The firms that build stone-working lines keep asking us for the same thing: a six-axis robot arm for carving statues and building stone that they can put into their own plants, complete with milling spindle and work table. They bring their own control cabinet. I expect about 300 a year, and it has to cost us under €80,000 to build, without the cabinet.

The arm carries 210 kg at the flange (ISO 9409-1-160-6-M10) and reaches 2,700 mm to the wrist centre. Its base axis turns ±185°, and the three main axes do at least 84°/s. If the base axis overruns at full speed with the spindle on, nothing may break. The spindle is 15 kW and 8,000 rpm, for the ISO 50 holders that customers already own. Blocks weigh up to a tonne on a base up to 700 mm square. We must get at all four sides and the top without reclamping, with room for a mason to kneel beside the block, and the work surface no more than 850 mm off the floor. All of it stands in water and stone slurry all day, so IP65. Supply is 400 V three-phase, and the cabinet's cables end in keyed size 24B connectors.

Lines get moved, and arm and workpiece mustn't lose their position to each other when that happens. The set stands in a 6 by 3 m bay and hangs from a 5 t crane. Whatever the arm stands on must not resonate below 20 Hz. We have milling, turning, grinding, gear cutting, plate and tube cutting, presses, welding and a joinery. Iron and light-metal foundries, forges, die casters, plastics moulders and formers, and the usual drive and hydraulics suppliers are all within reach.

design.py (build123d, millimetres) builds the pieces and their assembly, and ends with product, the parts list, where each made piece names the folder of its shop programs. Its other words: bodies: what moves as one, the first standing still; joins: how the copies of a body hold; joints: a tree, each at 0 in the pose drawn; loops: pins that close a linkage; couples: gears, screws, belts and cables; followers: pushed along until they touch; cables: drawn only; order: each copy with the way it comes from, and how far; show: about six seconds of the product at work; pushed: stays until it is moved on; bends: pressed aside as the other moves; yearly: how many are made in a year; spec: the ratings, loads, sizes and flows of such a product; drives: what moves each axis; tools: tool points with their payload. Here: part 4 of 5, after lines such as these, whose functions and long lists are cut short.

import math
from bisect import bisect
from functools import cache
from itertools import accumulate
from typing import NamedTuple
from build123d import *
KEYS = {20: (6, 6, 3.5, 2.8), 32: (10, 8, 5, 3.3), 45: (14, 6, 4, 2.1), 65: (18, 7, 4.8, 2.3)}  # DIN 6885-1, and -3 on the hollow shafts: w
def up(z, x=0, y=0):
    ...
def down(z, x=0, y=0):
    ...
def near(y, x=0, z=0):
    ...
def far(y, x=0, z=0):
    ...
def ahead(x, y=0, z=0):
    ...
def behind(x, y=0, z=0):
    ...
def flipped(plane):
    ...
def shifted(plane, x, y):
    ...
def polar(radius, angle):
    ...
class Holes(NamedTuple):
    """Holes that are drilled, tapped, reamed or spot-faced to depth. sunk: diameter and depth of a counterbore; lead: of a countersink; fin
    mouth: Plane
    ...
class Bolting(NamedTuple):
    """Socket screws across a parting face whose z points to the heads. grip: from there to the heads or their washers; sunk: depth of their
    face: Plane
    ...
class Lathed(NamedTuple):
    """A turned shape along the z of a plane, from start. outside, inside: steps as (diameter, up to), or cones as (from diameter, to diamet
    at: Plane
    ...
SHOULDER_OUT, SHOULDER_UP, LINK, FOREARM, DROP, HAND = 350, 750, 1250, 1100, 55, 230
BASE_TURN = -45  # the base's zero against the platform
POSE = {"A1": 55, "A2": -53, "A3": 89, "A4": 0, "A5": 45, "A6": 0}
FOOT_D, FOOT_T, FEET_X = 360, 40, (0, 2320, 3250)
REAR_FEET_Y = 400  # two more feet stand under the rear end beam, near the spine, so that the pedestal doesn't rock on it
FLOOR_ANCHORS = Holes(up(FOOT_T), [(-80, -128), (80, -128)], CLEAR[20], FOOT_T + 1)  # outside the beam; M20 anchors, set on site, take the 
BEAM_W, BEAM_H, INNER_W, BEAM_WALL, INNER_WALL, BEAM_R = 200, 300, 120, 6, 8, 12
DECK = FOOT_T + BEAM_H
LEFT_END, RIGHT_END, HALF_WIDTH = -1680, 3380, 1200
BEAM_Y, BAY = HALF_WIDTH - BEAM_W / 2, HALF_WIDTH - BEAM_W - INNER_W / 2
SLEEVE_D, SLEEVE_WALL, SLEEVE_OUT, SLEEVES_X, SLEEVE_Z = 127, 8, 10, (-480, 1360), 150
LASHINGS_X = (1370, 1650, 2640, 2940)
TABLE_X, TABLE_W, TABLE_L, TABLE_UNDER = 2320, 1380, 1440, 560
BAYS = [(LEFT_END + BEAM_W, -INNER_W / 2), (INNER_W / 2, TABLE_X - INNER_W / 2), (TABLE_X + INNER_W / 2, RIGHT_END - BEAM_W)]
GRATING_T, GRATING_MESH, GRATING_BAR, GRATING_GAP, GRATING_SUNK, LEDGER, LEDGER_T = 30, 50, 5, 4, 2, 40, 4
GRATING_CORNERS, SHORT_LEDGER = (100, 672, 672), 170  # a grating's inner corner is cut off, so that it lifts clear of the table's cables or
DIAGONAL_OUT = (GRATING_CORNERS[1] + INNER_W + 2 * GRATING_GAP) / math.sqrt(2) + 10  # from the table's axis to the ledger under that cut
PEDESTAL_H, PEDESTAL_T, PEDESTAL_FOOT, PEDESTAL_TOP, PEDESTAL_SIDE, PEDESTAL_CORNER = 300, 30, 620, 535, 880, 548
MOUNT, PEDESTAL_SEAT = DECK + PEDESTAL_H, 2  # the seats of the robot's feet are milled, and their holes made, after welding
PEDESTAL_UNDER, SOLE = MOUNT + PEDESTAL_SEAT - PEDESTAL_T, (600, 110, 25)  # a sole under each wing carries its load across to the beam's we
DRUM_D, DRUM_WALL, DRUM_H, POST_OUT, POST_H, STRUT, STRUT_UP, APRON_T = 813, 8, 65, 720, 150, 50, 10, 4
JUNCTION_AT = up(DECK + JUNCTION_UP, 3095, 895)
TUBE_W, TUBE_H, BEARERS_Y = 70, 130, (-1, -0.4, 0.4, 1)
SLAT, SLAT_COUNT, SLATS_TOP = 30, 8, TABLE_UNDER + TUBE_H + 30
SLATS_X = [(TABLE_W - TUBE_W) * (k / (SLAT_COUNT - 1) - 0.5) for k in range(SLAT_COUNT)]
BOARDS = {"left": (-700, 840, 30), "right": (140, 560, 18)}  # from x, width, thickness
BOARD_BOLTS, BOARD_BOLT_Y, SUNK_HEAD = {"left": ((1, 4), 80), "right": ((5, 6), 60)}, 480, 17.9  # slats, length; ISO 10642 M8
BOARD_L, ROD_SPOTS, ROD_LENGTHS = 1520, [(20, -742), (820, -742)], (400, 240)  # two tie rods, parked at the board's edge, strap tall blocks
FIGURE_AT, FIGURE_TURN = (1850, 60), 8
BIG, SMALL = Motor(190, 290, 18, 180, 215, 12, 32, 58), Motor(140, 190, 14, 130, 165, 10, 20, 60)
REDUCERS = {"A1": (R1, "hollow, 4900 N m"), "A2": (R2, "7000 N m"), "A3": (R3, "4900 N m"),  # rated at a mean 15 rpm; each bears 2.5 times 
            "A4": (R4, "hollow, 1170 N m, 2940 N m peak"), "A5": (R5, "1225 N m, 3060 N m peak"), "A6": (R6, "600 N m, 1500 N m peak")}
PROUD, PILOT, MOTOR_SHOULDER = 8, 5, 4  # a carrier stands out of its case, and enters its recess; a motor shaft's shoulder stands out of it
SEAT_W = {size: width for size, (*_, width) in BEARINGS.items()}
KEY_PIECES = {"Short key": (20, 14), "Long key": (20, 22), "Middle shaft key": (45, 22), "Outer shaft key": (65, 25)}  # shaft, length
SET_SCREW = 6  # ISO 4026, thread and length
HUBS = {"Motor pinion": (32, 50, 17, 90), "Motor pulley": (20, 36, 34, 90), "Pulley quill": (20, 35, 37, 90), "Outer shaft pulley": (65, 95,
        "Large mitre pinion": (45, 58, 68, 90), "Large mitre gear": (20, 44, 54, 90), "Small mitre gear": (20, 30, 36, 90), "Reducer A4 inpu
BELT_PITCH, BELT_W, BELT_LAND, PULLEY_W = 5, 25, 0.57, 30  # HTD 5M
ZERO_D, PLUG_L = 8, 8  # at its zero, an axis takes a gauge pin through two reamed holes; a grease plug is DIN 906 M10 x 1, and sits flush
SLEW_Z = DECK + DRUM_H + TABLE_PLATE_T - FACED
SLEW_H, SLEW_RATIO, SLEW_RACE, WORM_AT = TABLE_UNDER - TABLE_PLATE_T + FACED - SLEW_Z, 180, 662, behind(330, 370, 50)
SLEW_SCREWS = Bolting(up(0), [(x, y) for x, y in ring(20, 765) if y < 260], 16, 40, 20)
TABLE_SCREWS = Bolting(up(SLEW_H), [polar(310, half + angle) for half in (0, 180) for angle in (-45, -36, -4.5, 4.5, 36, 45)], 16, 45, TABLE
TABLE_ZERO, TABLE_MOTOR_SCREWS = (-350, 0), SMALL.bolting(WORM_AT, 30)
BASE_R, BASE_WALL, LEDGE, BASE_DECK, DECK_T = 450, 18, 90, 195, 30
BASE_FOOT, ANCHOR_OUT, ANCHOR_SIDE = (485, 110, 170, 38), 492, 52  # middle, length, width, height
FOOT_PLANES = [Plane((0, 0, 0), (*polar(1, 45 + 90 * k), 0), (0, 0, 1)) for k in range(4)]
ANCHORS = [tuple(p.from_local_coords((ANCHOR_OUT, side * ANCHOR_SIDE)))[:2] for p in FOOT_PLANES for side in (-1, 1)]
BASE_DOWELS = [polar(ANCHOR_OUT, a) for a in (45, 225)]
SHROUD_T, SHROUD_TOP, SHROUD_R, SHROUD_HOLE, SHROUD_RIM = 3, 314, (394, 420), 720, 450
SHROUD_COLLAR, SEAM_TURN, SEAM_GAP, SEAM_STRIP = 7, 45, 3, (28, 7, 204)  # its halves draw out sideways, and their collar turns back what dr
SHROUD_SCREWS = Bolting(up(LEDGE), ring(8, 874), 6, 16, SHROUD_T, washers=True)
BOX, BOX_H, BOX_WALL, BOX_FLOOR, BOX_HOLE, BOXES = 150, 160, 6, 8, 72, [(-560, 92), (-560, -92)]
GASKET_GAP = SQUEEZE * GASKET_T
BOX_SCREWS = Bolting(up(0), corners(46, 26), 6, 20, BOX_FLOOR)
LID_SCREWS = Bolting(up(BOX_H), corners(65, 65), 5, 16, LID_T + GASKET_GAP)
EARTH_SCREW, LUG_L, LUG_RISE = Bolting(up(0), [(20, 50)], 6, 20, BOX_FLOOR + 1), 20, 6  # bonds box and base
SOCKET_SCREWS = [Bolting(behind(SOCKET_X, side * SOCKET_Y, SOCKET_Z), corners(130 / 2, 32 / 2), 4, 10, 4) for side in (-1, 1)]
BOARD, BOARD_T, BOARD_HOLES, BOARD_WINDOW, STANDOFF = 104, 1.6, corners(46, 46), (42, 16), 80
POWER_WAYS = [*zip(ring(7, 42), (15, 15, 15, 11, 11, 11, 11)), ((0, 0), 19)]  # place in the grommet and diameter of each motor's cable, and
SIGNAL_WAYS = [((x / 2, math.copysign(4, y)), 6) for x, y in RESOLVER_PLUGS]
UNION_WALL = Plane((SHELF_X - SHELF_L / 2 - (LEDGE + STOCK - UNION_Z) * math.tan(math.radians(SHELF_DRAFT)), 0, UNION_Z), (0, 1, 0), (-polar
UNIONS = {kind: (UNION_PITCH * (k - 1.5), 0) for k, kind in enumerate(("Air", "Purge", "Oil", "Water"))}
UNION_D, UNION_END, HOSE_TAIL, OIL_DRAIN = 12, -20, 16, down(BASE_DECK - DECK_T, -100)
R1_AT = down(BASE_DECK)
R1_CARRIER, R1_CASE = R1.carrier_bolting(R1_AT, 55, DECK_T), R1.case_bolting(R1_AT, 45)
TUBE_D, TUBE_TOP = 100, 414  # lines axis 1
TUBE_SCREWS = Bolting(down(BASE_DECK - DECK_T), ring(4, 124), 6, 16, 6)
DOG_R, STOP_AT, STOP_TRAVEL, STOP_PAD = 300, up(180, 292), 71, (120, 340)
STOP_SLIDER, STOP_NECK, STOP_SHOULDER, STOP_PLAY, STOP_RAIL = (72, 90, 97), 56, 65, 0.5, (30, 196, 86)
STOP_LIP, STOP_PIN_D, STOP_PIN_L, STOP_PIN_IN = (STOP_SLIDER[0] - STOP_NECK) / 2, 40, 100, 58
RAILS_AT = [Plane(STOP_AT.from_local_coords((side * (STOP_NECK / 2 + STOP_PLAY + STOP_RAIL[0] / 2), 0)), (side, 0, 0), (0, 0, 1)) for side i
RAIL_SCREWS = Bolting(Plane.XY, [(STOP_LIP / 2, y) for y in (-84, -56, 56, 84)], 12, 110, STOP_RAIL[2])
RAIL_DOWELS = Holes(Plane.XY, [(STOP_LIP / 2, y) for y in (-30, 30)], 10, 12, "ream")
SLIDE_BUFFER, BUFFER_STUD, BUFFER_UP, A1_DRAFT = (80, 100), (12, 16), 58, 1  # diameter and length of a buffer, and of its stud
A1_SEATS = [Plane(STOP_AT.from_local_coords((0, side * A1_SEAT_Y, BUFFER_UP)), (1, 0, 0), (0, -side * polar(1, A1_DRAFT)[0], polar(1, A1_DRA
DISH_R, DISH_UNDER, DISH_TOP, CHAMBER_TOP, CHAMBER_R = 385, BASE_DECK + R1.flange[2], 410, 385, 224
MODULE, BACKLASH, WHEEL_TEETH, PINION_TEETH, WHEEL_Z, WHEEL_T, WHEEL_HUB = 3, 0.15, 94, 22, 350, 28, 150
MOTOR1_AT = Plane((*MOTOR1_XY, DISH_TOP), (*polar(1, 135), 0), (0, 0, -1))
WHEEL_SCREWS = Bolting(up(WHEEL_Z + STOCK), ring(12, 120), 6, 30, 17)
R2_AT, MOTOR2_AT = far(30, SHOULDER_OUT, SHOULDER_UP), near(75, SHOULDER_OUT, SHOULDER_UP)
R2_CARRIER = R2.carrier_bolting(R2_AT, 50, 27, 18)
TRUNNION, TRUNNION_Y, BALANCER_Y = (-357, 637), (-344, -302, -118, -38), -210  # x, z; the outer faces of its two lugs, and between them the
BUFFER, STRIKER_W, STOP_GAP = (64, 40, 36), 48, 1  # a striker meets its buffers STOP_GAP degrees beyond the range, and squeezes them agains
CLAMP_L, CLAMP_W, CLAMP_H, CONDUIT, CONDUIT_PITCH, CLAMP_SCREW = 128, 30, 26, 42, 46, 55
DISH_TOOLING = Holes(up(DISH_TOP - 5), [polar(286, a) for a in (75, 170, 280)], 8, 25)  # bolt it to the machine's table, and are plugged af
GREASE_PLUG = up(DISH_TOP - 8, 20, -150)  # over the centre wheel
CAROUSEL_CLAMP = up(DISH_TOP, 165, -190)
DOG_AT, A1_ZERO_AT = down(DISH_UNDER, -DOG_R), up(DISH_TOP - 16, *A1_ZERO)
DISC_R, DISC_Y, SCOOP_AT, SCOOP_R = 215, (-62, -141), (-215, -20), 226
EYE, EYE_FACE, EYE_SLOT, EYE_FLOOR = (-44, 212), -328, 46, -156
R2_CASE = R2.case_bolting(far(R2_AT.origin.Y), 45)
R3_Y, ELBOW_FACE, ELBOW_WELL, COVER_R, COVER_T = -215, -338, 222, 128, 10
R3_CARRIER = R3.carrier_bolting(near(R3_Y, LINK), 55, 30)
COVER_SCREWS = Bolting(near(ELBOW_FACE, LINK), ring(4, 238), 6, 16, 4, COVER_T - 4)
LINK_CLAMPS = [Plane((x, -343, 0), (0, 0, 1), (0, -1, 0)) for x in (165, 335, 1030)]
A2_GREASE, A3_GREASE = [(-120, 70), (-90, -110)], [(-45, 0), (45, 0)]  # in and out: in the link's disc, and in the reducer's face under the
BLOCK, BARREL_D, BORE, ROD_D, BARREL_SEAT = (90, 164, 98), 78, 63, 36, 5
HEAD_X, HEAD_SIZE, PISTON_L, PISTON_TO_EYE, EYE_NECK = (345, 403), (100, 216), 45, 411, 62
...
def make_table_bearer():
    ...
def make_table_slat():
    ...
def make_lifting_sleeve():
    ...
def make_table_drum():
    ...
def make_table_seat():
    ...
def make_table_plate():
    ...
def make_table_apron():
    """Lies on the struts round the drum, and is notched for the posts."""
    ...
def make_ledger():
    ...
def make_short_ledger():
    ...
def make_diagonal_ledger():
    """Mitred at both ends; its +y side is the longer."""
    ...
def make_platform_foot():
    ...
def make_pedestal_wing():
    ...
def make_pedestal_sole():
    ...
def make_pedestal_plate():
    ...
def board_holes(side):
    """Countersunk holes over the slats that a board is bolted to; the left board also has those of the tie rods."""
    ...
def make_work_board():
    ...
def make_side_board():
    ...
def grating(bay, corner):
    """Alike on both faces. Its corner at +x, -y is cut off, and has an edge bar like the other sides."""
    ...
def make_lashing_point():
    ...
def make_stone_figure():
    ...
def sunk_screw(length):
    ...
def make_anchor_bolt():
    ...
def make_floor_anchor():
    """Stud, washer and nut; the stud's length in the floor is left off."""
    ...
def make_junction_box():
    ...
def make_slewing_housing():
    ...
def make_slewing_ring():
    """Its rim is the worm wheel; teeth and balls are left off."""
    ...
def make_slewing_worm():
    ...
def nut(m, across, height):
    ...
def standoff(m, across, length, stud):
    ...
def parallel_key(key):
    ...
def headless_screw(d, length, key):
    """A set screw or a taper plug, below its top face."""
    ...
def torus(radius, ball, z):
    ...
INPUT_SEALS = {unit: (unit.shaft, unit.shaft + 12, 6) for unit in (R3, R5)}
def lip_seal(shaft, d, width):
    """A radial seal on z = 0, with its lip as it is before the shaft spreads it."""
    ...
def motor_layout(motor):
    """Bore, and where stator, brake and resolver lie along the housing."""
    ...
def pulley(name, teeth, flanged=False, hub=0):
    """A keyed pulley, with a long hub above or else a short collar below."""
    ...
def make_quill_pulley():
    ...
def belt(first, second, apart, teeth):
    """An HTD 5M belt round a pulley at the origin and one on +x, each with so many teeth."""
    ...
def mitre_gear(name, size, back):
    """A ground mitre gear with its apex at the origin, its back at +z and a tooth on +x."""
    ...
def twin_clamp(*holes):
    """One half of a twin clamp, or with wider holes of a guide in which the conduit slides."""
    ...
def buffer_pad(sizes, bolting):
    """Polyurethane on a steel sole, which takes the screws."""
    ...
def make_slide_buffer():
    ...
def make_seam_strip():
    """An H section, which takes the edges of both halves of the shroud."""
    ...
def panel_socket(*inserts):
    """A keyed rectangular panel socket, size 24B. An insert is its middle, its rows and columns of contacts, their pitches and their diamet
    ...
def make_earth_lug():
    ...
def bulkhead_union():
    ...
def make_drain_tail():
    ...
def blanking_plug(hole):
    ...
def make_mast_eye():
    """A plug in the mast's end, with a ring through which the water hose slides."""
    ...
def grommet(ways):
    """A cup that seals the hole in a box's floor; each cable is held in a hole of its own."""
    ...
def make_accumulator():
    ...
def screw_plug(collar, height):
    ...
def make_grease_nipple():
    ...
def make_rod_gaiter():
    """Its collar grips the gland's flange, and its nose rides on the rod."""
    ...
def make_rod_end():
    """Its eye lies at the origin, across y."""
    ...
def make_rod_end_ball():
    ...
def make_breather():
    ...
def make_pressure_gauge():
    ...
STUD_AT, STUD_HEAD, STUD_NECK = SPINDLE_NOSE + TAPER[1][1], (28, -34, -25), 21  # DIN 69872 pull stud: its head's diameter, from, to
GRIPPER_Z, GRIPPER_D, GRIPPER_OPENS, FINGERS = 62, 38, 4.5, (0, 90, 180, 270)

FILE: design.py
def make_diamond_cutter():
    bore = WATER_BORE / 2
    return turned([(bore, -20), (10.5, -20), (10.5, 0), (16, 0), (16, 18), (9, 26), (9, CUTTER_L - 60), (CUTTER_D / 2, CUTTER_L - 58), (CUTTER_D / 2, CUTTER_L - 8), (5, CUTTER_L), (bore, CUTTER_L)])


# ---------------------------------------------------------------- frames of the links, as the robot stands

WORLD = Location()
BASE = Pos(0, 0, MOUNT) * Rot(0, 0, BASE_TURN)
CAROUSEL = BASE * Rot(0, 0, POSE["A1"])
ARM = CAROUSEL * Pos(SHOULDER_OUT, 0, SHOULDER_UP) * Rot(0, POSE["A2"], 0)
FORE = ARM * Pos(LINK, 0, 0) * Rot(0, POSE["A3"], 0)
WRIST = FORE * Pos(FOREARM, 0, -DROP)
ROLL = WRIST * Rot(POSE["A4"], 0, 0)
SWING = ROLL * Rot(0, POSE["A5"], 0)
FLANGE = SWING * Rot(POSE["A6"], 0, 0)
SPINDLE = FLANGE * near(0, SPINDLE_X).location
TABLE = Pos(TABLE_X, 0, 0)
SLEW = TABLE * Pos(0, 0, SLEW_Z)
STONE = Pos(*FIGURE_AT, SLATS_TOP + BOARDS["left"][2]) * Rot(0, 0, FIGURE_TURN)
MOTOR_PLACES = {"A1": CAROUSEL * MOTOR1_AT.location * Rot(0, 0, 180), "A2": CAROUSEL * MOTOR2_AT.location, "A3": FORE * MOTOR3_AT.location * Rot(0, 0, 180),
                **{axis: FORE * at.offset(-QUILL_FLANGE[1] * (axis == "A4")).location for axis, at in WRIST_MOTORS.items()}, "table": SLEW * WORM_AT.location * Rot(0, 0, 180)}


def balancer(shoulder):
    """The counterbalance's tilt, and its length from pin to pin, at an angle of axis 2."""
    eye = (Pos(SHOULDER_OUT - TRUNNION[0], 0, SHOULDER_UP - TRUNNION[1]) * Rot(0, shoulder, 0) * Pos(EYE[0], 0, EYE[1])).position
    return -math.degrees(math.atan2(eye.Z, eye.X)), eye.length


TILT, SPAN = balancer(POSE["A2"])
BALANCER = CAROUSEL * Pos(TRUNNION[0], BALANCER_Y, TRUNNION[1]) * Rot(0, TILT, 0)
PLUNGER = BALANCER * Pos(SPAN - PISTON_TO_EYE, 0, 0)

# ---------------------------------------------------------------- every copy, its body and its step of the assembly

COPIES, JOINS = [], []  # (piece, copy, body, place), and the joins between copies
X, Y, Z = Vector(1, 0, 0), Vector(0, 1, 0), Vector(0, 0, 1)


def point(frame, *at):
    return list((frame * Pos(*at)).position)


def way(frame, vector):
    return list((frame * Pos(vector)).position - frame.position)


def fit(piece, carrier, *places):
    """Gives copies of a piece their places on a body, and returns their names."""
    first = sum(copy[0] == piece for copy in COPIES) + 1
    names = [f"{piece}-{first + k}" for k in range(len(places))]
    COPIES.extend((piece, name, carrier, place) for name, place in zip(names, places))
    return names


def join(how, these, *those):
    JOINS.extend([a, b, how] for a in these for b in those)
    return these


def put(names, frame=WORLD, start=Z, travel=400):
    return {"put": names, "from": way(frame, start), "travel": travel}


def group(name, steps, frame=WORLD, start=Z, travel=400):
    return [{"group": name, "steps": steps}, put([f"@{name}"], frame, start, travel)]


def screws(bolting, frame, carrier, lift=20):
    heads = [frame * shifted(bolting.face.offset(bolting.under_head()), *spot).location for spot in bolting.spots]
    return put(fit(f"Screw M{bolting.m}x{bolting.length}", carrier, *heads), frame, bolting.face.z_dir, bolting.length + lift)


def washers_and_screws(bolting, frame, carrier, bore=0):
    """bore: how far the washers first come along the middle of their circle, where the way in is narrower than it."""
    out, seat = bolting.face.z_dir, bolting.face.offset(bolting.grip)
    washers = fit(f"Washer M{bolting.m}", carrier, *[frame * shifted(seat, *spot).location for spot in bolting.spots])
    singly = [{"put": [washer], "path": [way(frame, move) for move in (out * bolting.length, seat.origin - shifted(seat, *spot).origin, out * bore)]} for washer, spot in zip(washers, bolting.spots)]
    return [*(singly if bore else [put(washers, frame, out, bolting.length)]), screws(bolting, frame, carrier)]


def grease_plugs(ports, frame, carrier, sunk=0):
    return [put(fit("Grease plug", carrier, frame * at.offset(-sunk).location), frame, at.z_dir, 30) for at in ports]


def set_screw(piece, carrier, place):
    bore, outside, _, _ = HUBS[piece]
    top = hub_screw(piece).mouth.offset(SET_SCREW - (outside - bore) / 2)
    return put(fit("Set screw", carrier, place * top.location), place, top.z_dir, outside / 2)


def keyed_hub(piece, carrier, place, start=Z, travel=100):
    """A hub slides over its key up to a shoulder, and its set screw is tightened."""
    return [put(fit(piece, carrier, place), place, start, travel), set_screw(piece, carrier, place)]


def pins(piece, holes, sunk, frame, carrier, seat):
    names = join("press", fit(piece, carrier, *[frame * shifted(holes.mouth.offset(-sunk), *spot).location for spot in holes.spots]), seat)
    return put(names, frame, holes.mouth.z_dir, 120)


def key(keyway, frame, carrier, out):
    """A key drops into its keyway, having come along the shaft."""
    piece = next(name for name, (d, length) in KEY_PIECES.items() if (length, KEYS[d][0]) == (keyway.length, keyway.width))
    names = fit(piece, carrier, frame * keyway.floor.location)
    return {"put": names, "path": [way(frame, keyway.floor.z_dir * 6), way(frame, out * 200)]}


def bearing(size, place, housing, shaft):
    """housing, shaft: a body, and the copy on it that the ring is pressed to."""
    return [name for side, (carrier, seat) in (("outer", housing), ("inner", shaft)) for name in join("press", fit(f"Bearing {size} {side} ring", carrier, place), seat)]


def reducer(axis, case, carrier, drive):
    """case, carrier, drive: the body and the place of each part. The lips of its seals point inward, to the lubricant."""
    unit = REDUCERS[axis][0]
    seals = [("seal", (case[0], case[1] * down(-PROUD - 1).location))] + [("input seal", (case[0], case[1] * Pos(0, 0, -unit.length)))] * (unit in INPUT_SEALS)
    return [name for part, (on, place) in (("case", case), ("output bearing", case), ("carrier", carrier), ("input", drive), *seals) for name in fit(f"Reducer {axis} {part}", on, place)]


def servo(motor, place, carrier, rotor, turn=0):
    size = "Main" if motor is BIG else "Wrist"
    fixed = [name for part in ("housing", "stator", "brake", "resolver") for name in fit(f"{size} motor {part}", carrier, place)]
    return fixed + fit(f"{size} motor bearing", carrier, place * Pos(0, 0, -18), place * Pos(0, 0, motor_layout(motor)[2][0] - 12.5)) + fit(f"{size} motor rotor", rotor, place * Rot(0, 0, turn))


def clamp(at, frame, carrier, piece="Hose clamp"):
    return [put(fit(piece, carrier, frame * at.location), frame, at.z_dir, 100), put(fit(piece, carrier, frame * flipped(at.offset(2 * CLAMP_H)).location), frame, at.z_dir, 100),
            screws(clamp_screws(at), frame, carrier)]


def buffers(piece, boltings, frame, carrier):
    return [step for bolting in boltings for step in (put(fit(piece, carrier, frame * bolting.face.location), frame, bolting.face.z_dir, 100), screws(bolting, frame, carrier))]


def platform_steps():
    across, upright, middle = Rot(0, 0, 90), Rot(0, -90, 0), FOOT_T + BEAM_H / 2
    stands = [Pos(x, side * BEAM_Y, 0) * Rot(0, 0, 90 + 90 * side) for side in (-1, 1) for x in FEET_X]
    stands += [Pos(LEFT_END + BEAM_W / 2, side * REAR_FEET_Y, 0) * Rot(0, 0, -90) for side in (-1, 1)]
    feet = fit("Platform foot", "base", *stands)
    anchors = [name for foot, at in zip(feet, stands) for name in join("rests", fit("Floor anchor", "base", *[at * Pos(*spot, FOOT_T) for spot in FLOOR_ANCHORS.spots]), foot)]
    long = fit("Long beam", "base", *[Pos(PLATFORM_X, side * BEAM_Y, middle) for side in (-1, 1)])
    ends = join("weld", fit("End beam", "base", *[Pos(x, 0, middle) * across for x in (LEFT_END + BEAM_W / 2, RIGHT_END - BEAM_W / 2)]), *long)
    join("weld", feet[-2:], ends[0])
    spine = join("weld", fit("Spine beam", "base", Pos(PLATFORM_X, 0, middle)), *ends)
    cross, sleeves, ledgers, lashings = [], [], [], []
    for k, side in enumerate((-1, 1)):
        y = side * (INNER_W + BAY) / 2
        join("weld", feet[3 * k:3 * k + 3], long[k])
        here = join("weld", fit("Cross beam", "base", *[Pos(x, y, middle) * across for x in (0, TABLE_X)]), long[k], *spine)
        cross += here
        sleeves.append(put(join("weld", fit("Lifting sleeve", "base", *[near(side * BEAM_Y, x, SLEEVE_Z).location for x in SLEEVES_X]), long[k]), start=side * Y))
        lashings += join("weld", fit("Lashing point", "base", *[Pos(x, side * (BEAM_Y + 30), DECK) for x in LASHINGS_X]), long[k])
        beams, under = [ends[0], *here, ends[1]], DECK - GRATING_SUNK - GRATING_T
        for n, (size, bay) in enumerate(zip(("Rear", "Middle", "Front"), BAYS)):
            seats = []
            for x, inward, beam in zip(bay, (1, -1), beams[n:]):
                piece, middle_y = ("Short ledger", y + side * (BAY - LEDGER - SHORT_LEDGER) / 2) if beam == here[1] else ("Ledger", y)
                seats += join("weld", fit(piece, "base", Plane((x, middle_y, under), (0, inward, 0), (0, 0, -1)).location), beam)
                if beam == here[1]:
                    diagonal = TABLE * Rot(0, 0, math.degrees(math.atan2(-inward, side))) * Pos(0, DIAGONAL_OUT, under - STRUT / 2)
                    seats += join("weld", fit("Diagonal ledger", "base", diagonal), beam, *spine)
            ledgers += seats
            join("rests", [f"{size} grating-{k + 1}"], *seats)  # each is caught in its bay; its hold-down clips are left off
    post = join("weld", fit("Pedestal post", "base", Pos(0, 0, (DECK + PEDESTAL_UNDER) / 2) * upright), *spine)
    soles = fit("Pedestal sole", "base", *[Rot(0, 0, 90 * k) * Pos((INNER_W + SOLE[0]) / 2, 0, DECK) for k in range(4)])
    wings = join("weld", fit("Pedestal wing", "base", *[Rot(0, 0, 90 * k) * near(PEDESTAL_T / 2, 0, DECK).location for k in range(4)]), *post)
    top = join("weld", fit("Pedestal plate", "base", BASE * Pos(0, 0, PEDESTAL_UNDER - MOUNT)), *wings)
    drum_name = join("weld", fit("Table drum", "base", TABLE * Pos(0, 0, DECK)), *spine, cross[1], cross[3])
    posts = fit("Table post", "base", *[TABLE * Rot(0, 0, 90 * k) * Pos(POST_OUT, 0, DECK + POST_H / 2) * Rot(0, 0, 45) * upright for k in range(4)])
    struts = fit("Table strut", "base", *[TABLE * Rot(0, 0, 45 + 90 * k) * Pos(POST_OUT / math.sqrt(2), 0, DECK + STRUT_UP + STRUT / 2) * across for k in range(4)])
    for k, (wing_foot, post_foot) in enumerate(zip((spine[0], cross[2], spine[0], cross[0]), (spine[0], cross[3], spine[0], cross[1]))):
        join("weld", [soles[k]], wings[k], wing_foot)
        join("weld", [posts[k]], post_foot, struts[k], struts[k - 1])
    apron = join("weld", fit("Table apron", "base", TABLE * Pos(0, 0, DECK + STRUT_UP + STRUT) * Rot(0, 0, 45)), *struts)
    seat, junction = join("weld", fit("Table seat", "base", SLEW), *drum_name), join("weld", fit("Junction box", "base", JUNCTION_AT.location), long[1])
    return [put(feet), put(long), put(ends), put(spine), put(cross), *sleeves, put(ledgers), put(lashings), put(post), put(soles), put(wings), put(top),
            put(drum_name), put(posts), put(struts), put(apron), put(seat), put(junction), put(anchors)]


def grating_steps():
    """The gratings are laid when robot and table stand: the front ones slide in over the end beam, the others over the long beams."""
    steps = []
    for side in (-1, 1):
        for size, bay, toward in zip(("Rear", "Middle", "Front"), BAYS, (1, 1, -1)):
            middle = Plane((sum(bay) / 2, side * (INNER_W + BAY) / 2, DECK - GRATING_SUNK - GRATING_T / 2), (toward, 0, 0), (0, 0, side * toward))
            path = [[0, 0, 80], [0, side * HALF_WIDTH, 0]] if toward > 0 else [[0, 0, 40], [HALF_WIDTH, 0, 0]]
            steps.append({"put": fit(f"{size} grating", "base", middle.offset(-GRATING_T / 2).location), "path": path})
    return steps


def table_steps():
    across, level, worm = Rot(0, 0, 90), TABLE_UNDER + TUBE_H / 2, MOTOR_PLACES["table"]
    unit = fit("Slewing housing", "base", SLEW) + fit("Slewing ring", "table", SLEW) + fit("Slewing worm", "table rotor", worm)
    motor = servo(SMALL, worm, "base", "table rotor")
    join("press", unit[-1:], motor[-1])  # a keyed push fit, from which the motor draws out
    sides = fit("Table side", "table", *[TABLE * Pos(side * TABLE_TUBE_X, 0, level) * across for side in (1, -1)])
    bearers = join("weld", fit("Table bearer", "table", *[TABLE * Pos(0, share * (TABLE_L - TUBE_W) / 2, level) for share in BEARERS_Y]), *sides)
    under = join("weld", fit("Table plate", "table", SLEW), *bearers[1:3])
    slats = fit("Table slat", "table", *[TABLE * Pos(x, 0, SLATS_TOP - SLAT / 2) * across for x in SLATS_X])
    join("weld", slats[1:-1], *bearers[1:3])
    join("weld", slats[:1], sides[1])
    join("weld", slats[-1:], sides[0])
    steps = [put(unit), screws(SLEW_SCREWS, SLEW, "base", 160), put(motor, start=X, travel=120), screws(TABLE_MOTOR_SCREWS, SLEW, "base"),
             *group("table frame", [put(sides), put(bearers), put(under, start=-Z), put(slats)], travel=300), screws(TABLE_SCREWS, SLEW, "table", 250), *grating_steps()]
    for side, piece in zip(BOARDS, ("Work board", "Side board")):
        place, holes = TABLE * Pos(BOARDS[side][0], 0, SLATS_TOP), board_holes(side)[0]
        steps += [put(fit(piece, "table", place)), put(fit(f"{piece} bolt", "table", *[place * shifted(holes.mouth, *spot).location for spot in holes.spots]), travel=100),
                  *[{"put": fit("Board nut", "table", place * down(-SLAT, x, y).location), "path": [[0, 0, -TUBE_H - 20], [0, y, 0]]} for x, y in holes.spots]]
    left, thick = TABLE * Pos(BOARDS["left"][0], 0, SLATS_TOP), BOARDS["left"][2]
    rods = [fit(f"{size} tie rod", "table", left * Pos(*spot, thick + 30))[0] for size, spot in zip(("Long", "Short"), ROD_SPOTS)]
    return steps + [put(rods, travel=500), put(fit("Tie rod nut", "table", *[left * Pos(*spot, thick) for spot in ROD_SPOTS]), travel=60),
                    {"put": fit("Tie rod nut", "table", *[left * down(0, *spot).location for spot in ROD_SPOTS]), "path": [[0, 0, 25 - ROD_LENGTHS[0] + thick], [0, -200, 0]]}]


def trailing_stop_steps():
    at, steps = BASE * STOP_AT.location, []
    for rail in RAILS_AT:
        steps += [pins("Dowel 10x24", RAIL_DOWELS._replace(mouth=rail), 11, BASE, "base", "Base frame-1"), put(fit("Stop rail", "base", BASE * rail.location), travel=200), screws(RAIL_SCREWS, BASE * rail.location, "base")]
    slider = fit("Stop slider", "stop slider", at)
    pin = join("press", fit("Stop pin", "stop slider", at * Pos(0, 0, STOP_SLIDER[2] - STOP_PIN_IN)), *slider)
    return [*steps, {"group": "stop slider", "steps": [put(slider), put(pin, travel=80)]}, {"put": ["@stop slider"], "path": [way(BASE, Y * ((STOP_RAIL[1] + STOP_SLIDER[1]) / 2 + 10)), [0, 0, 200]]},
            *[{"put": fit("Slide buffer", "base", BASE * seat.location), "path": [way(BASE, seat.z_dir * (BUFFER_STUD[1] + 1)), way(BASE, X * 200)]} for seat in A1_SEATS]]


def shroud_steps():
    """Both halves slide in under the dish; the first passes the terminal boxes, and is then turned to its place."""
    steps = []
    for k in range(2):
        place = BASE * Rot(0, 0, SEAM_TURN + 180 * k)
        half = fit("Shroud", "base", place)
        strip = join("glue", fit("Seam strip", "base", place * shifted(SEAM_AT, 0, SHROUD_T / 2).location), *half)
        steps += group(f"shroud {k + 1}", [put(half), put(strip, place, -Y, 40)], place if k else BASE, Y, 700)
    steps[1]["turn"] = {"at": point(BASE, 0, 0, LEDGE), "axis": list(Z), "angle": -SEAM_TURN}
    for step in washers_and_screws(SHROUD_SCREWS, BASE, "base"):
        steps += [{"put": [name], "path": [[0, 0, step["travel"]], way(BASE, Vector(spot))]} for name, spot in zip(step["put"], SHROUD_SCREWS.spots)]
    return steps


def base_steps():
    steps = [put(fit("Base frame", "base", BASE)), *trailing_stop_steps(), put(fit("Drain tail", "base", BASE * OIL_DRAIN.location), start=-Z, travel=60)]
    sockets = {"Signal": ("Base socket", "Base socket"), "Power": ("Main socket", "Wrist socket")}
    for k, (spot, kind) in enumerate(zip(BOXES, ("Signal", "Power"))):
        box = BASE * Pos(*spot, LEDGE)
        steps += [put(fit("Terminal box", "base", box)), screws(BOX_SCREWS, box, "base"), put(join("press", fit(f"{kind} grommet", "base", box), f"Terminal box-{k + 1}"), travel=140),
                  put(fit("Earth lug", "base", box * Pos(*EARTH_SCREW.spots[0], BOX_FLOOR)), travel=120), screws(EARTH_SCREW, box, "base"),
                  put([fit(piece, "base", box * s.face.location)[0] for piece, s in zip(sockets[kind], SOCKET_SCREWS)], box, -X, 80),
                  *[screws(s, box, "base") for s in SOCKET_SCREWS]]
        if k == 0:
            board = Bolting(up(BOX_FLOOR + STANDOFF), BOARD_HOLES, 3, 8, BOARD_T)
            steps += [put(fit("Board standoff", "base", *[box * Pos(*at, BOX_FLOOR) for at in BOARD_HOLES])), put(fit("Resolver board", "base", box * board.face.location)), screws(board, box, "base")]
        steps += [put(fit("Box gasket", "base", box * Pos(0, 0, BOX_H))), put(fit("Box lid", "base", box * Pos(0, 0, BOX_H + GASKET_GAP))), screws(LID_SCREWS, box, "base")]
    return steps + [put(fit(f"{kind} union", "base", BASE * shifted(UNION_WALL, *spot).location), BASE, UNION_WALL.z_dir, 80) for kind, spot in UNIONS.items()]


def carousel_steps():
    wheel = CAROUSEL * Rot(0, 0, 135 + 180 / WHEEL_TEETH)
    unit = reducer("A1", ("carousel", CAROUSEL * R1_AT.location), ("base", BASE * R1_AT.location), ("centre wheel", wheel * R1_AT.location))
    motor = CAROUSEL * MOTOR1_AT.location
    return [put(fit("Carousel", "carousel", CAROUSEL)), put(join("press", fit("Centre seal", "carousel", CAROUSEL * Pos(0, 0, CHAMBER_TOP)), "Carousel-1"), start=-Z),
            *group("reducer 1", [put(unit), put(fit("Centre wheel", "centre wheel", wheel)), screws(WHEEL_SCREWS, wheel, "centre wheel")], start=-Z), screws(R1_CASE, CAROUSEL, "carousel"),
            *group("motor 1", [put(servo(BIG, MOTOR_PLACES["A1"], "carousel", "rotor 1", 180)), *keyed_hub("Motor pinion", "rotor 1", motor)], travel=700),
            screws(MOTOR_SCREWS["A1"], CAROUSEL, "carousel"), put(fit("Screw plug", "carousel", CAROUSEL * GREASE_PLUG.location), travel=40),
            put(join("press", fit("Stop pin", "carousel", CAROUSEL * DOG_AT.offset(-STOP_PIN_IN).location), "Carousel-1"), start=-Z, travel=120),
            put(join("press", fit("Trunnion sleeve", "carousel", CAROUSEL * SLEEVE_AT.location), "Carousel-1"), CAROUSEL, Y, 100),
            put(join("press", fit("Dish plug", "carousel", *[CAROUSEL * shifted(DISH_TOOLING.mouth, *spot).location for spot in DISH_TOOLING.spots]), "Carousel-1"), travel=30),
            *buffers("Stop buffer", map(buffer_screws, A2_SEATS), CAROUSEL, "carousel"), *clamp(CAROUSEL_CLAMP, CAROUSEL, "carousel")]


def link_steps():
    shoulder = CAROUSEL * R2_AT.location
    unit = reducer("A2", ("link arm", ARM * far(R2_AT.origin.Y).location), ("carousel", shoulder), ("rotor 2", shoulder))
    return [put(fit("Link arm", "link arm", ARM)), put(unit, ARM, Y), screws(R2_CASE, ARM, "link arm"),
            *grease_plugs([near(DISC_Y[1], *spot) for spot in A2_GREASE], ARM, "link arm"), *[step for at in LINK_CLAMPS for step in clamp(at, ARM, "link arm")]]

def belt_motor_steps():
    """Motor 4 only turns its quill, whose bearings take the belt's pull; motor 5 carries its pulley on its own shaft."""
    place = MOTOR_PLACES["A4"]
    housing, quill = fit("Quill housing", "forearm", place), fit("Pulley quill", "rotor 4", place)
    rear, front = (bearing("6907", place * Pos(0, 0, z), ("forearm", *housing), ("rotor 4", *quill)) for z in QUILL_RACES)
    fourth = [put(housing), put(rear, place, -Z, 60), put(quill, place, -Z, 120), put(front, place, Z, 60),
              put(join("press", fit("Quill pulley", "rotor 4", place * Pos(0, 0, QUILL_PULLEY_Z)), *quill), place, Z, 60),
              put(servo(SMALL, place, "forearm", "rotor 4"), place, -Z, 100), set_screw("Pulley quill", "rotor 4", place) | {"travel": QUILL_BOSS}]
    fifth = [put(servo(SMALL, MOTOR_PLACES["A5"], "forearm", "rotor 5")), put(fit("Pulley spacer", "rotor 5", MOTOR_PLACES["A5"]), FORE, X, 100),
             *keyed_hub("Motor pulley", "rotor 5", FORE * ahead(BELT5_X, 0, -DROP + MOTOR_PITCH).location)]
    return [step for axis, steps in (("A4", fourth), ("A5", fifth)) for step in (*group(f"motor {axis}", steps, FORE, -X, 200), *washers_and_screws(MOTOR_SCREWS[axis], FORE, "forearm"))]


def forearm_steps():
    elbow = FORE * R3_AT.location
    steps = [put(fit("Forearm", "forearm", FORE)), put(reducer("A3", ("forearm", elbow), ("link arm", ARM * near(R3_Y, LINK).location), ("rotor 3", elbow)), FORE, -Y, 500), screws(R3_CASE, FORE, "forearm"),
             *grease_plugs([near(R3_Y, LINK + x, z) for x, z in A3_GREASE], ARM, "link arm"), *buffers("Stop buffer", map(buffer_screws, A3_SEATS), FORE, "forearm"),
             put(servo(BIG, MOTOR_PLACES["A3"], "forearm", "rotor 3", 180), FORE, Y), screws(MOTOR_SCREWS["A3"], FORE, "forearm")]
    join("press", ["Reducer A3 input-1"], "Main motor rotor-2")  # a keyed push fit, from which the motor draws out
    rear4 = bearing("6913", FORE * ahead(BULKHEAD, 0, -DROP).location, ("forearm", "Forearm-1"), ("outer shaft", "Outer shaft-1"))
    input4 = WRIST * R4_AT.location
    steps += [put(rear4, FORE, -X), put(fit("Wrist housing", "forearm", WRIST), FORE, X), screws(HOUSING_SCREWS, WRIST, "forearm"), *grease_plugs(A4_GREASE, WRIST, "forearm", 0.5),
              put(join("press", fit("Housing seal", "forearm", WRIST * ahead(WRIST_REAR + HOUSING_FLOOR - A4_SEAL[2]).location), "Wrist housing-1"), FORE, X, 150),
              *group("outer shaft", [put(fit("Outer shaft", "outer shaft", WRIST)), key(SHAFT4_KEYS[1], WRIST, "outer shaft", X),
                                     put(reducer("A4", ("forearm", input4), ("fork", ROLL * R4_AT.location), ("outer shaft", input4)), FORE, X, 100), set_screw("Reducer A4 input", "outer shaft", input4)], FORE, X, 1200),
              screws(R4_CASE, WRIST, "forearm"), key(SHAFT4_KEYS[0], WRIST, "outer shaft", -X), *keyed_hub("Outer shaft pulley", "outer shaft", WRIST * behind(PULLEY4_X + PULLEY_W).location, Z, 300),
              *group("middle shaft", [put(fit("Middle shaft", "middle shaft", ROLL)),
                                      put(bearing("6805", ROLL * ahead(STEADY_X).location, ("middle shaft", "Middle shaft-1"), ("rotor 6", "Inner shaft-1")), FORE, -X, 80),
                                      put(join("press", fit("Middle shaft end", "middle shaft", ROLL), "Middle shaft-1"), FORE, -X, 80), key(SHAFT5_KEYS[0], ROLL, "middle shaft", -X),
                                      put(join("press", fit("Inner shaft seal", "middle shaft", ROLL * ahead(INNER_SEAL_X).location), "Middle shaft-1"), FORE, X, 60),
                                      put(bearing("6904", ROLL * behind(SHAFT5_END).location, ("middle shaft", "Middle shaft-1"), ("rotor 6", "Inner shaft-1")), FORE, X, 60)], FORE, X, 1300),
              put(join("press", fit("Middle shaft seal", "outer shaft", WRIST * ahead(MIDDLE_SEAL_X).location), "Reducer A4 input-1"), FORE, X, 120),
              *keyed_hub("Middle shaft pulley", "middle shaft", ROLL * ahead(PULLEY5_X).location, -Z, 300),
              {"put": fit("Rear belt", "forearm", FORE * ahead(BELT4_X, 0, -DROP).location * Rot(0, 0, 180)), "in_place": "wound"},  # endless, and looped slack over the flanges
              {"put": fit("Rear belt", "forearm", FORE * ahead(BELT5_X, 0, -DROP).location), "in_place": "wound"},
              pins("Spring pin 8x24", Holes(PLATE_SCREWS.face, PLATE_DOWELS, 8, 0), 12, FORE, "forearm", "Forearm-1"),
              *group("motor plate", [put(fit("Motor plate", "forearm", FORE)), put(bearing("6909", ROLL * behind(PLATE_X).location, ("forearm", "Motor plate-1"), ("middle shaft", "Middle shaft end-1")), FORE, X, 60)], FORE, -X),
              screws(PLATE_SCREWS, FORE, "forearm"), *belt_motor_steps(),
              put(join("press", fit("Window plug", "forearm", *[FORE * at.location for at in BELT_WINDOWS]), "Forearm-1"), FORE, Y, 40),
              *group("inner shaft", [put(fit("Inner shaft", "rotor 6", ROLL)), key(SHAFT6_KEYS[0], ROLL, "rotor 6", -X),
                                     put(join("press", fit("Coupling sleeve", "rotor 6", ROLL), "Inner shaft-1"), FORE, -X, 80)], FORE, -X, 1300),
              put(servo(SMALL, MOTOR_PLACES["A6"], "forearm", "rotor 6", POSE["A4"]), FORE, -X), screws(MOTOR_SCREWS["A6"], FORE, "forearm")]
    join("press", ["Coupling sleeve-1"], "Wrist motor rotor-3")  # a keyed push fit, which slides as the forearm warms
    return steps + wrist_steps() + [step for at, piece in zip(FORE_CLAMPS, ("Hose clamp", "Hose guide")) for step in clamp(at, FORE, "forearm", piece)]


def cartridge_steps(name, place, carrier, size):
    """A cross shaft with its mitre gear and pulley, in its cartridge."""
    housing, at = fit("Cartridge", "fork", ROLL * CARTRIDGES[name].location), CARTRIDGES[name]
    shaft = fit("Short cross shaft" if size == "large" else "Long cross shaft", carrier, place)
    inner, outer = (bearing("6004", place * Pos(0, 0, z), ("fork", *housing), (carrier, *shaft)) for z in (CARTRIDGE_IN, CARTRIDGE_OUT - SEAT_W["6004"]))
    seal = join("press", fit("Cartridge seal", "fork", place * down(CARTRIDGE_IN + SEAT_W["6004"] + CARTRIDGE_SEAL[2]).location), *housing)
    geared = [put(shaft), key(CROSS_KEYS[size][0], place, carrier, -Z), *keyed_hub(f"{size.capitalize()} mitre gear", carrier, place, -Z)]
    steps = [put(housing), put(seal, place, -Z, 60), put(inner, place, -Z, 60), put(outer, place, Z, 60), *group(f"cross shaft {name}", geared, place, -Z, 200),
             key(CROSS_KEYS[size][1], place, carrier, Z), *keyed_hub("Wrist pulley", carrier, place * Pos(0, 0, WRIST_BELT_Y))]
    return [*group(f"cartridge {name}", steps, place, Z, 200), screws(cartridge_screws(at), ROLL, "fork")]


def wrist_steps():
    apex, input5 = ROLL * behind(NECK).location, ROLL * R5_AT.location
    steps = [*group("roll flange", [put(fit("Roll flange", "fork", ROLL)), put(bearing("6909", ROLL * ahead(ROOT).location, ("fork", "Roll flange-1"), ("middle shaft", "Middle shaft-1")), ROLL, X, 60),
                                    pins("Dowel 8x24", ROLL_CUTS[2], 11, ROLL, "fork", "Roll flange-1")], ROLL, X),
             screws(R4_CARRIER, ROLL, "fork"), key(SHAFT5_KEYS[1], ROLL, "middle shaft", X), *keyed_hub("Large mitre pinion", "middle shaft", apex, -Z),
             key(SHAFT6_KEYS[1], ROLL, "rotor 6", X), put(fit("Small mitre gear", "rotor 6", apex), ROLL, X),
             put(fit("End washer", "rotor 6", ROLL * END_SCREW.face.offset(END_SCREW.grip - END_WASHER[2]).location), ROLL, X, 40), screws(END_SCREW, ROLL, "rotor 6"),
             put(fit("Wrist fork", "fork", ROLL), ROLL, X), *washers_and_screws(ROOT_SCREWS, ROLL, "fork"), *grease_plugs(NECK_GREASE, ROLL, "fork"),
             *buffers("Wrist buffer", map(wrist_buffer_screws, WRIST_SEATS), ROLL, "fork"),
             *group("swing housing", [put(fit("Swing housing", "swing", SWING)),
                                      put(bearing("6820", SWING * far(CARTRIDGE_NOSE).location, ("swing", "Swing housing-1"), ("fork", "Cartridge-3")), SWING, Y, 60),
                                      put(fit("Seal cap", "swing", SWING), SWING, Y, 60), screws(CAP_SCREWS, SWING, "swing"),
                                      put(join("press", fit("Cap seal", "swing", SWING * far(SWING_Y - CAP_SEAL[2]).location), "Seal cap-1"), SWING, Y, 60),
                                      *grease_plugs(SWING_GREASE, SWING, "swing", 1), pins("Spring pin 10x24", R5_DOWELS, 11, SWING, "swing", "Swing housing-1")], ROLL, X),
             *group("reducer 5", [put(reducer("A5", ("fork", input5), ("swing", SWING * R5_AT.location), ("input 5", input5))), *keyed_hub("Wrist pulley", "input 5", ROLL * near(-WRIST_BELT_Y).location)], ROLL, -Y),
             screws(R5_CASE, ROLL, "fork"), *washers_and_screws(R5_CARRIER, SWING, "swing", 220)]
    unit6 = reducer("A6", ("swing", SWING * R6_AT.location), ("flange", FLANGE * R6_AT.location), ("input 6", SWING * R6_AT.location))
    steps += [*group("reducer 6", [put(unit6), *keyed_hub("Small mitre gear", "input 6", SWING * ahead(0).location, -Z)], SWING, X), screws(R6_CASE, SWING, "swing"),
              *cartridge_steps("A5", ROLL * CARTRIDGES["A5"].location, "cross shaft 5", "large"), *cartridge_steps("A6", ROLL * CARTRIDGES["A6"].location, "cross shaft 6", "small"),
              *cartridge_steps("centre", SWING * CARTRIDGES["centre"].location, "centre shaft", "small")]
    for axis, side in (("5", near(0)), ("6", far(0))):
        idler = ROLL * shifted(side, IDLER_X, IDLER_OUT).location * Rot(0, 0, 90)
        steps += [put(fit("Wrist belt", "fork", ROLL * shifted(side.offset(WRIST_BELT_Y), NECK, 0).location), ROLL, side.z_dir, 80),
                  {"put": fit("Idler hub", "fork", idler) + fit("Idler wheel", f"idler {axis}", idler), "path": [way(ROLL, side.y_dir * -IDLER_OUT), way(ROLL, side.z_dir * 80)]}, screws(idler_screw(side), ROLL, "fork"),
                  put(fit("Wrist gasket", "fork", ROLL * side.offset(CHEEK_Y[2]).location), ROLL, side.z_dir, 80),
                  put(fit("Wrist cover", "fork", ROLL * side.offset(CHEEK_Y[2] + GASKET_GAP).location), ROLL, side.z_dir, 80), screws(cover_screws(side), ROLL, "fork")]
    return steps + [put(fit("Tool flange", "flange", FLANGE), FLANGE, X), screws(R6_CARRIER, FLANGE, "flange"), pins("Dowel 10x24", FLANGE_CUTS[2], 11, FLANGE, "flange", "Tool flange-1")]


def balancer_steps():
    sides, head = (near(0), far(0)), "Cylinder head-1"
    front = [put(fit("Cylinder head", "balancer", BALANCER)), put(fit("Rod seal", "balancer", BALANCER * ahead(HEAD_X[1] - 16).location), BALANCER, X, 60),
             put(fit("Rod gland", "balancer", BALANCER), BALANCER, X, 60), screws(GLAND_SCREWS, BALANCER, "balancer"),
             put(join("press", fit("Rod wiper", "balancer", BALANCER * ahead(GLAND_END - WIPER[1]).location), "Rod gland-1"), BALANCER, X, 60),
             put(fit("Barrel O-ring", "balancer", BALANCER * ahead(HEAD_X[0] + BARREL_SEAT + 0.95).location), BALANCER, -X, 60),
             *[put(fit(piece, "balancer", BALANCER * at.location), BALANCER, at.z_dir, 40) for piece, at in zip(("Screw plug", "Screw plug", "Filling valve", "Pressure gauge"), (*GALLERY_ENDS, VALVE_AT, GAUGE_AT))],
             *group("piston", [put(fit("Piston", "piston", PLUNGER)), put(fit("Piston O-ring", "piston", PLUNGER * PISTON_RING.floor.offset(PISTON_RING.depth / 2).location), BALANCER, X, 30),
                               put(fit("Piston rod", "piston", PLUNGER), BALANCER, X, 60), screws(PISTON_SCREW, PLUNGER, "piston"),
                               {"put": fit("Piston seal", "piston", PLUNGER * ahead(0).location), "in_place": "opened"}], BALANCER, -X, 600),  # the seal is stretched over the piston
             put(fit("Barrel", "balancer", BALANCER), BALANCER, -X, 500)]
    block = [put(fit("Trunnion block", "balancer", BALANCER)), *[put(fit(piece, "balancer", BALANCER * at.location), BALANCER, -X, 30) for piece, at in (("Grease nipple", NIPPLE_AT), ("Breather", BREATHER_AT))],
             *[put(join("press", fit("Trunnion bush", "balancer", BALANCER * side.offset(BLOCK[1] / 2).location), "Trunnion block-1"), BALANCER, side.z_dir, 80) for side in sides]]
    steps = [*front, *group("trunnion block", block, BALANCER, -X), screws(TIE_SCREWS, BALANCER, "balancer"), put(join("press", fit("Rod gaiter", "balancer", BALANCER), "Rod gland-1"), BALANCER, X, 200),
             put(fit("Rod end", "piston", BALANCER * Pos(SPAN, 0, 0)) + fit("Rod end ball", "link arm", ARM * near(BALANCER_Y, *EYE).location), BALANCER, X, 100),
             put(fit("Accumulator", "balancer", *[BALANCER * behind(HEAD_X[0], 0, z).location for z in (-FLASK_Z, FLASK_Z)]), BALANCER, -X, 500)]
    for side in sides:
        steps += [put(fit("Cover standoff", "balancer", *[BALANCER * shifted(side.offset(HEAD_SIZE[0] / 2), *spot).location for spot in HOOD_SPOTS[2:]]), BALANCER, side.z_dir, 60),
                  put(fit("Balancer cover", "balancer", BALANCER * side.location), BALANCER, side.z_dir, 150),
                  put(fit("Cover washer", "balancer", *[BALANCER * shifted(side.offset(HOOD_W / 2), *spot).location for spot in HOOD_SPOTS]), BALANCER, side.z_dir, 30),
                  screws(Bolting(side.offset(HOOD_W / 2 - HOOD_T), HOOD_SPOTS, 6, 16, HOOD_T + HOOD_WASHER), BALANCER, "balancer")]
    return steps


def robot_steps():
    steps = [*base_steps(), *group("carousel", carousel_steps(), travel=600), screws(R1_CARRIER, BASE, "base"), put(fit("Cable tube", "base", BASE), start=-Z, travel=500), screws(TUBE_SCREWS, BASE, "base"),
             *group("link arm", link_steps(), ARM, -Y, 600), screws(R2_CARRIER, CAROUSEL, "carousel"),
             *group("forearm", forearm_steps(), ARM, Y, 600), screws(R3_CARRIER, ARM, "link arm"), put(fit("Elbow cover", "link arm", ARM), ARM, -Y, 100), screws(COVER_SCREWS, ARM, "link arm")]
    motor = servo(BIG, MOTOR_PLACES["A2"], "carousel", "rotor 2")
    join("press", ["Reducer A2 input-1"], motor[-1])  # a keyed push fit, from which the motor draws out
    return steps + [put(motor, CAROUSEL, Y), screws(MOTOR_SCREWS["A2"], CAROUSEL, "carousel"), *group("counterbalance", balancer_steps(), BALANCER, -X, 800),
                    put(fit("Trunnion pin", "carousel", CAROUSEL * TRUNNION_AT.location), CAROUSEL, -Y), screws(pin_screws(TRUNNION_AT), CAROUSEL, "carousel"),
                    put(fit("Eye pin", "link arm", ARM * EYE_AT.location), ARM, -Y), screws(pin_screws(EYE_AT), ARM, "link arm"), *shroud_steps()]


def site_steps():
    """The robot is bolted to its pedestal, the table is set up, and the robot takes its mast and spindle."""
    foot, mast = BASE_FOOT[3], FORE * MAST_FOOT.location
    locating = [join("press", fit(piece, "base", BASE * Pos(*spot, PEDESTAL_UNDER - MOUNT) * Rot(0, 0, 45)), "Pedestal plate-1")[0] for piece, spot in zip(("Dowel 20x60", "Diamond pin"), BASE_DOWELS)]
    tip, lean = mast_line() @ 1, mast_line() % 1
    eye = mast * Pos(0, 0, MAST_PLATE[2]) * Plane(tip, (lean.Z, 0, -lean.X), lean).location
    fingers = fit("Spindle gripper", "spindle", *[SPINDLE * Rot(0, 0, angle) for angle in FINGERS])
    return [put(locating, travel=120), *group("robot", robot_steps(), travel=1500),
            *[{"put": fit(piece, "base", *[BASE * Pos(*spot, z) for spot in ANCHORS[2 * k:2 * k + 2]]), "path": [[0, 0, 80], way(BASE, at.x_dir * 700)]}
              for k, at in enumerate(FOOT_PLANES) for piece, z in (("Anchor washer", foot), ("Anchor bolt", foot + 4))], *table_steps(),
            *group("mast", [put(fit("Mast foot", "forearm", mast)), put(join("weld", fit("Hose mast", "forearm", mast * Pos(0, 0, MAST_PLATE[2])), "Mast foot-1"), mast),
                            put(join("press", fit("Mast eye", "forearm", eye), "Hose mast-1"), eye, Z, 60)], mast), screws(MAST_SCREWS, FORE, "forearm"),
            put(fit("Bracket top", "flange", FLANGE), FLANGE, X, 100), screws(FLANGE_SCREWS, FLANGE, "flange"), put(fit("Bracket side", "flange", FLANGE), FLANGE, Z, 100), screws(BRACKET_SCREWS, FLANGE, "flange"),
            put(fit("Spindle housing", "flange", SPINDLE) + fit("Spindle shaft", "spindle", SPINDLE) + fingers, FLANGE, X, 230), screws(SPINDLE_SCREWS, FLANGE, "flange"),
            put(fit("Relief arm", "flange", SPINDLE), SPINDLE, -Z, 100), screws(RELIEF_SCREWS, SPINDLE, "flange"), *clamp(RELIEF_CLAMP, SPINDLE, "flange", "Relief clamp"),
            {"group": "tool", "steps": [put(fit("Tool holder", "spindle", SPINDLE * Pos(0, 0, SPINDLE_NOSE))), put(fit("Pull stud", "spindle", SPINDLE * Pos(0, 0, STUD_AT)), SPINDLE, -Z, 60),
                                        put(fit("Diamond cutter", "spindle", SPINDLE * Pos(0, 0, SPINDLE_NOSE + HOLDER_L)), SPINDLE, Z, 60)]},
            {**put(["@tool"], SPINDLE, Z, 180), "aside": {finger: way(SPINDLE, Vector(polar(GRIPPER_OPENS, angle))) for finger, angle in zip(fingers, FINGERS)}},
            {"put": join("rests", fit("Stone figure", "table", STONE), "Work board-1"), "path": [[0, 0, 5], [0, -550, 0], [0, 0, 1000]]}]  # a bed of plaster holds it against the cutter until it is knocked free


# Every screw on the arm is of grade 10.9 and goes in with thread locker, and every bolted face of a gear chamber or terminal box with flange sealant.
# Axis 1 runs in ISO VG 150 gear oil; the other reducers and both mitre chambers run in NLGI 00 gear grease, which is pumped in at one plug until it leaves clean at the other.
# The mitre gears sit against shoulders, without the shims that would set their contact
ORDER = platform_steps() + site_steps()


def copies(piece, shape):
    return [place * shape for name, _, _, place in COPIES if name == piece]


if __name__ == "__main__":
    assembly = Compound(children=[
        *copies("Platform foot", make_platform_foot()),  # Platform foot
        *copies("Floor anchor", make_floor_anchor()),  # Floor anchor
        *copies("Long beam", make_long_beam()),  # Long beam
        *copies("End beam", make_end_beam()),  # End beam
        *copies("Spine beam", make_spine_beam()),  # Spine beam
        *copies("Cross beam", make_cross_beam()),  # Cross beam
        *copies("Lifting sleeve", make_lifting_sleeve()),  # Lifting sleeve
        *copies("Lashing point", make_lashing_point()),  # Lashing point
        *copies("Ledger", make_ledger()),  # Ledger
        *copies("Short ledger", make_short_ledger()),  # Short ledger
        *copies("Diagonal ledger", make_diagonal_ledger()),  # Diagonal ledger
        *copies("Rear grating", grating(BAYS[0], GRATING_CORNERS[0])),  # Rear grating
        *copies("Middle grating", grating(BAYS[1], GRATING_CORNERS[1])),  # Middle grating
        *copies("Front grating", grating(BAYS[2], GRATING_CORNERS[2])),  # Front grating
        *copies("Pedestal post", make_pedestal_post()),  # Pedestal post
        *copies("Pedestal sole", make_pedestal_sole()),  # Pedestal sole
        *copies("Pedestal wing", make_pedestal_wing()),  # Pedestal wing
        *copies("Pedestal plate", make_pedestal_plate()),  # Pedestal plate
        *copies("Table drum", make_table_drum()),  # Table drum
        *copies("Table post", make_table_post()),  # Table post
        *copies("Table strut", make_table_strut()),  # Table strut
        *copies("Table apron", make_table_apron()),  # Table apron
        *copies("Table seat", make_table_seat()),  # Table seat
        *copies("Slewing housing", make_slewing_housing()),  # Slewing housing
        *copies("Slewing ring", make_slewing_ring()),  # Slewing ring
        *copies("Slewing worm", make_slewing_worm()),  # Slewing worm
        *copies("Junction box", make_junction_box()),  # Junction box
        *copies("Table plate", make_table_plate()),  # Table plate
        *copies("Table side", make_table_side()),  # Table side
        *copies("Table bearer", make_table_bearer()),  # Table bearer
        *copies("Table slat", make_table_slat()),  # Table slat
        *copies("Work board", make_work_board()),  # Work board
        *copies("Side board", make_side_board()),  # Side board
        *copies("Long tie rod", Lathed(Plane.XY, -ROD_LENGTHS[0], [(12, 0)]).solid()),  # Long tie rod
        *copies("Short tie rod", Lathed(Plane.XY, -ROD_LENGTHS[1], [(12, 0)]).solid()),  # Short tie rod
        *copies("Tie rod nut", nut(12, 18, 10.8)),  # Tie rod nut
        *copies("Work board bolt", sunk_screw(BOARD_BOLTS["left"][1])),  # Work board bolt
        *copies("Side board bolt", sunk_screw(BOARD_BOLTS["right"][1])),  # Side board bolt
        *copies("Board nut", nut(8, 13, 9.2)),  # Board nut
        *copies("Stone figure", make_stone_figure()),  # Stone figure
        *copies("Base frame", make_base_frame()),  # Base frame
        *copies("Shroud", make_shroud()),  # Shroud
        *copies("Seam strip", make_seam_strip()),  # Seam strip
        *copies("Stop rail", make_stop_rail()),  # Stop rail
        *copies("Stop slider", make_stop_slider()),  # Stop slider
        *copies("Stop pin", make_stop_pin()),  # Stop pin
        *copies("Slide buffer", make_slide_buffer()),  # Slide buffer
        *copies("Anchor bolt", make_anchor_bolt()),  # Anchor bolt
        *copies("Anchor washer", sleeve(25, 44, 0, 4, edge=0)),  # Anchor washer
        *copies("Signal grommet", grommet(SIGNAL_WAYS)),  # Signal grommet
        *copies("Power grommet", grommet(POWER_WAYS)),  # Power grommet
        *copies("Water union", bulkhead_union()),  # Water union
        *copies("Air union", bulkhead_union()),  # Air union
        *copies("Purge union", bulkhead_union()),  # Purge union
        *copies("Oil union", bulkhead_union()),  # Oil union
        *copies("Drain tail", make_drain_tail()),  # Drain tail
        *copies("Earth lug", make_earth_lug()),  # Earth lug
        *copies("Terminal box", make_terminal_box()),  # Terminal box
        *copies("Box gasket", make_box_gasket()),  # Box gasket
        *copies("Box lid", make_box_lid()),  # Box lid
        *copies("Base socket", panel_socket((0, 8, 2, (13, 14), 2.5))),  # Base socket
        *copies("Main socket", panel_socket((0, 6, 2, (14.6, 16), 6))),  # Main socket
        *copies("Wrist socket", panel_socket((-14.6, 4, 3, (14.6, 9), 4), (29.2, 4, 6, (7.3, 4.5), 1.6))),  # Wrist socket
        *copies("Resolver board", make_resolver_board()),  # Resolver board
        *copies("Board standoff", standoff(3, 5.5, STANDOFF, 6)),  # Board standoff
        *copies("Cable tube", make_cable_tube()),  # Cable tube
        *copies("Carousel", make_carousel()),  # Carousel
        *copies("Dish plug", blanking_plug(DISH_TOOLING.d)),  # Dish plug
        *copies("Centre wheel", make_centre_wheel()),  # Centre wheel
        *copies("Motor pinion", make_motor_pinion()),  # Motor pinion
        *copies("Centre seal", lip_seal(TUBE_D, 120, 12)),  # Centre seal
        *copies("Link arm", make_link_arm()),  # Link arm
        *copies("Elbow cover", make_elbow_cover()),  # Elbow cover
        *copies("Stop buffer", buffer_pad(BUFFER, buffer_screws(Plane.XY))),  # Stop buffer
        *copies("Wrist buffer", buffer_pad(WRIST_BUFFER, wrist_buffer_screws(Plane.XY))),  # Wrist buffer
        *copies("Grease plug", headless_screw(10, PLUG_L, 5)),  # Grease plug
        *copies("Hose clamp", twin_clamp(CONDUIT, CONDUIT)),  # Hose clamp
        *copies("Hose guide", twin_clamp(CONDUIT + 2, CONDUIT + 2)),  # Hose guide
        *copies("Trunnion block", make_trunnion_block()),  # Trunnion block
        *copies("Trunnion bush", make_trunnion_bush()),  # Trunnion bush
        *copies("Barrel", make_barrel()),  # Barrel
        *copies("Cylinder head", make_cylinder_head()),  # Cylinder head
        *copies("Rod gland", make_rod_gland()),  # Rod gland
        *copies("Piston", make_piston()),  # Piston
        *copies("Piston rod", make_piston_rod()),  # Piston rod
        *copies("Rod gaiter", make_rod_gaiter()),  # Rod gaiter
        *copies("Rod end", make_rod_end()),  # Rod end
        *copies("Rod end ball", make_rod_end_ball()),  # Rod end ball
        *copies("Accumulator", make_accumulator()),  # Accumulator
        *copies("Grease nipple", make_grease_nipple()),  # Grease nipple
        *copies("Breather", make_breather()),  # Breather
        *copies("Pressure gauge", make_pressure_gauge()),  # Pressure gauge
        *copies("Balancer cover", make_balancer_cover()),  # Balancer cover
        *copies("Trunnion pin", make_trunnion_pin()),  # Trunnion pin
        *copies("Trunnion sleeve", make_trunnion_sleeve()),  # Trunnion sleeve
        *copies("Eye pin", make_eye_pin()),  # Eye pin
        *copies("Rod seal", sleeve(ROD_D - SEAL_GRIP, 46 + SEAL_GRIP, 0, 8)),  # Rod seal
        *copies("Rod wiper", sleeve(ROD_D - SEAL_GRIP, WIPER[0], 0, WIPER[1])),  # Rod wiper

        *copies("Piston seal", sleeve(PISTON_GROOVE[0] - SEAL_GRIP, BORE + SEAL_GRIP, *PISTON_GROOVE[1:])),  # Piston seal
        *copies("Barrel O-ring", torus(35.25, 1.25, 0)),  # Barrel O-ring
        *copies("Piston O-ring", torus(11.25, 1.25, 0)),  # Piston O-ring
        *copies("Screw plug", screw_plug(14, 4)),  # Screw plug
        *copies("Filling valve", screw_plug(16, 8)),  # Filling valve
        *copies("Cover washer", sleeve(6.2, 14, 0, HOOD_WASHER, edge=0)),  # Cover washer
        *copies("Cover standoff", standoff(6, 10, (HOOD_W - HEAD_SIZE[0]) / 2 - HOOD_T, 9)),  # Cover standoff
        *copies("Forearm", make_forearm()),  # Forearm
        *copies("Motor plate", make_motor_plate()),  # Motor plate
        *copies("Window plug", blanking_plug(BELT_WINDOW)),  # Window plug
        *copies("Mast foot", make_mast_foot()),  # Mast foot
        *copies("Hose mast", make_hose_mast()),  # Hose mast
        *copies("Mast eye", make_mast_eye()),  # Mast eye
        *copies("Outer shaft", make_outer_shaft()),  # Outer shaft
        *copies("Middle shaft", make_middle_shaft()),  # Middle shaft
        *copies("Middle shaft end", make_middle_shaft_end()),  # Middle shaft end
        *copies("Inner shaft", make_inner_shaft()),  # Inner shaft
        *copies("Coupling sleeve", make_coupling_sleeve()),  # Coupling sleeve
        *copies("Quill housing", make_quill_housing()),  # Quill housing
        *copies("Pulley quill", make_pulley_quill()),  # Pulley quill
        *copies("Quill pulley", make_quill_pulley()),  # Quill pulley
        *copies("Motor pulley", pulley("Motor pulley", MOTOR_TEETH, hub=10)),  # Motor pulley
        *copies("Pulley spacer", make_pulley_spacer()),  # Pulley spacer
        *copies("Outer shaft pulley", pulley("Outer shaft pulley", SHAFT_TEETH, flanged=True)),  # Outer shaft pulley
        *copies("Middle shaft pulley", pulley("Middle shaft pulley", SHAFT_TEETH, flanged=True)),  # Middle shaft pulley
        *copies("Rear belt", belt(SHAFT_TEETH, MOTOR_TEETH, MOTOR_PITCH, REAR_BELT_TEETH)),  # Rear belt
        *copies("Wrist housing", make_wrist_housing()),  # Wrist housing
        *copies("Housing seal", lip_seal(*A4_SEAL)),  # Housing seal
        *copies("Middle shaft seal", lip_seal(*MIDDLE_SEAL)),  # Middle shaft seal
        *copies("Inner shaft seal", lip_seal(*INNER_SEAL)),  # Inner shaft seal
        *copies("Roll flange", make_roll_flange()),  # Roll flange
        *copies("Wrist fork", make_wrist_fork()),  # Wrist fork
        *copies("Cartridge", make_cartridge()),  # Cartridge
        *copies("Cartridge seal", lip_seal(*CARTRIDGE_SEAL)),  # Cartridge seal
        *copies("Short cross shaft", make_short_cross_shaft()),  # Short cross shaft
        *copies("Long cross shaft", make_long_cross_shaft()),  # Long cross shaft
        *copies("Wrist gasket", make_wrist_gasket()),  # Wrist gasket
        *copies("Wrist cover", make_wrist_cover()),  # Wrist cover
        *copies("Swing housing", make_swing_housing()),  # Swing housing
        *copies("Seal cap", make_seal_cap()),  # Seal cap
        *copies("Cap seal", lip_seal(*CAP_SEAL)),  # Cap seal
        *copies("Tool flange", make_tool_flange()),  # Tool flange
        *copies("Large mitre pinion", mitre_gear("Large mitre pinion", "large", PINION_BACK)),  # Large mitre pinion
        *copies("Large mitre gear", mitre_gear("Large mitre gear", "large", LARGE_BACK)),  # Large mitre gear
        *copies("Small mitre gear", mitre_gear("Small mitre gear", "small", SMALL_BACK)),  # Small mitre gear
        *copies("Wrist pulley", pulley("Wrist pulley", WRIST_TEETH)),  # Wrist pulley
        *copies("Wrist belt", belt(WRIST_TEETH, WRIST_TEETH, -NECK, WRIST_BELT_TEETH)),  # Wrist belt
        *copies("Long key", parallel_key("Long key")),  # Long key
        *copies("Short key", parallel_key("Short key")),  # Short key
        *copies("Middle shaft key", parallel_key("Middle shaft key")),  # Middle shaft key
        *copies("Outer shaft key", parallel_key("Outer shaft key")),  # Outer shaft key
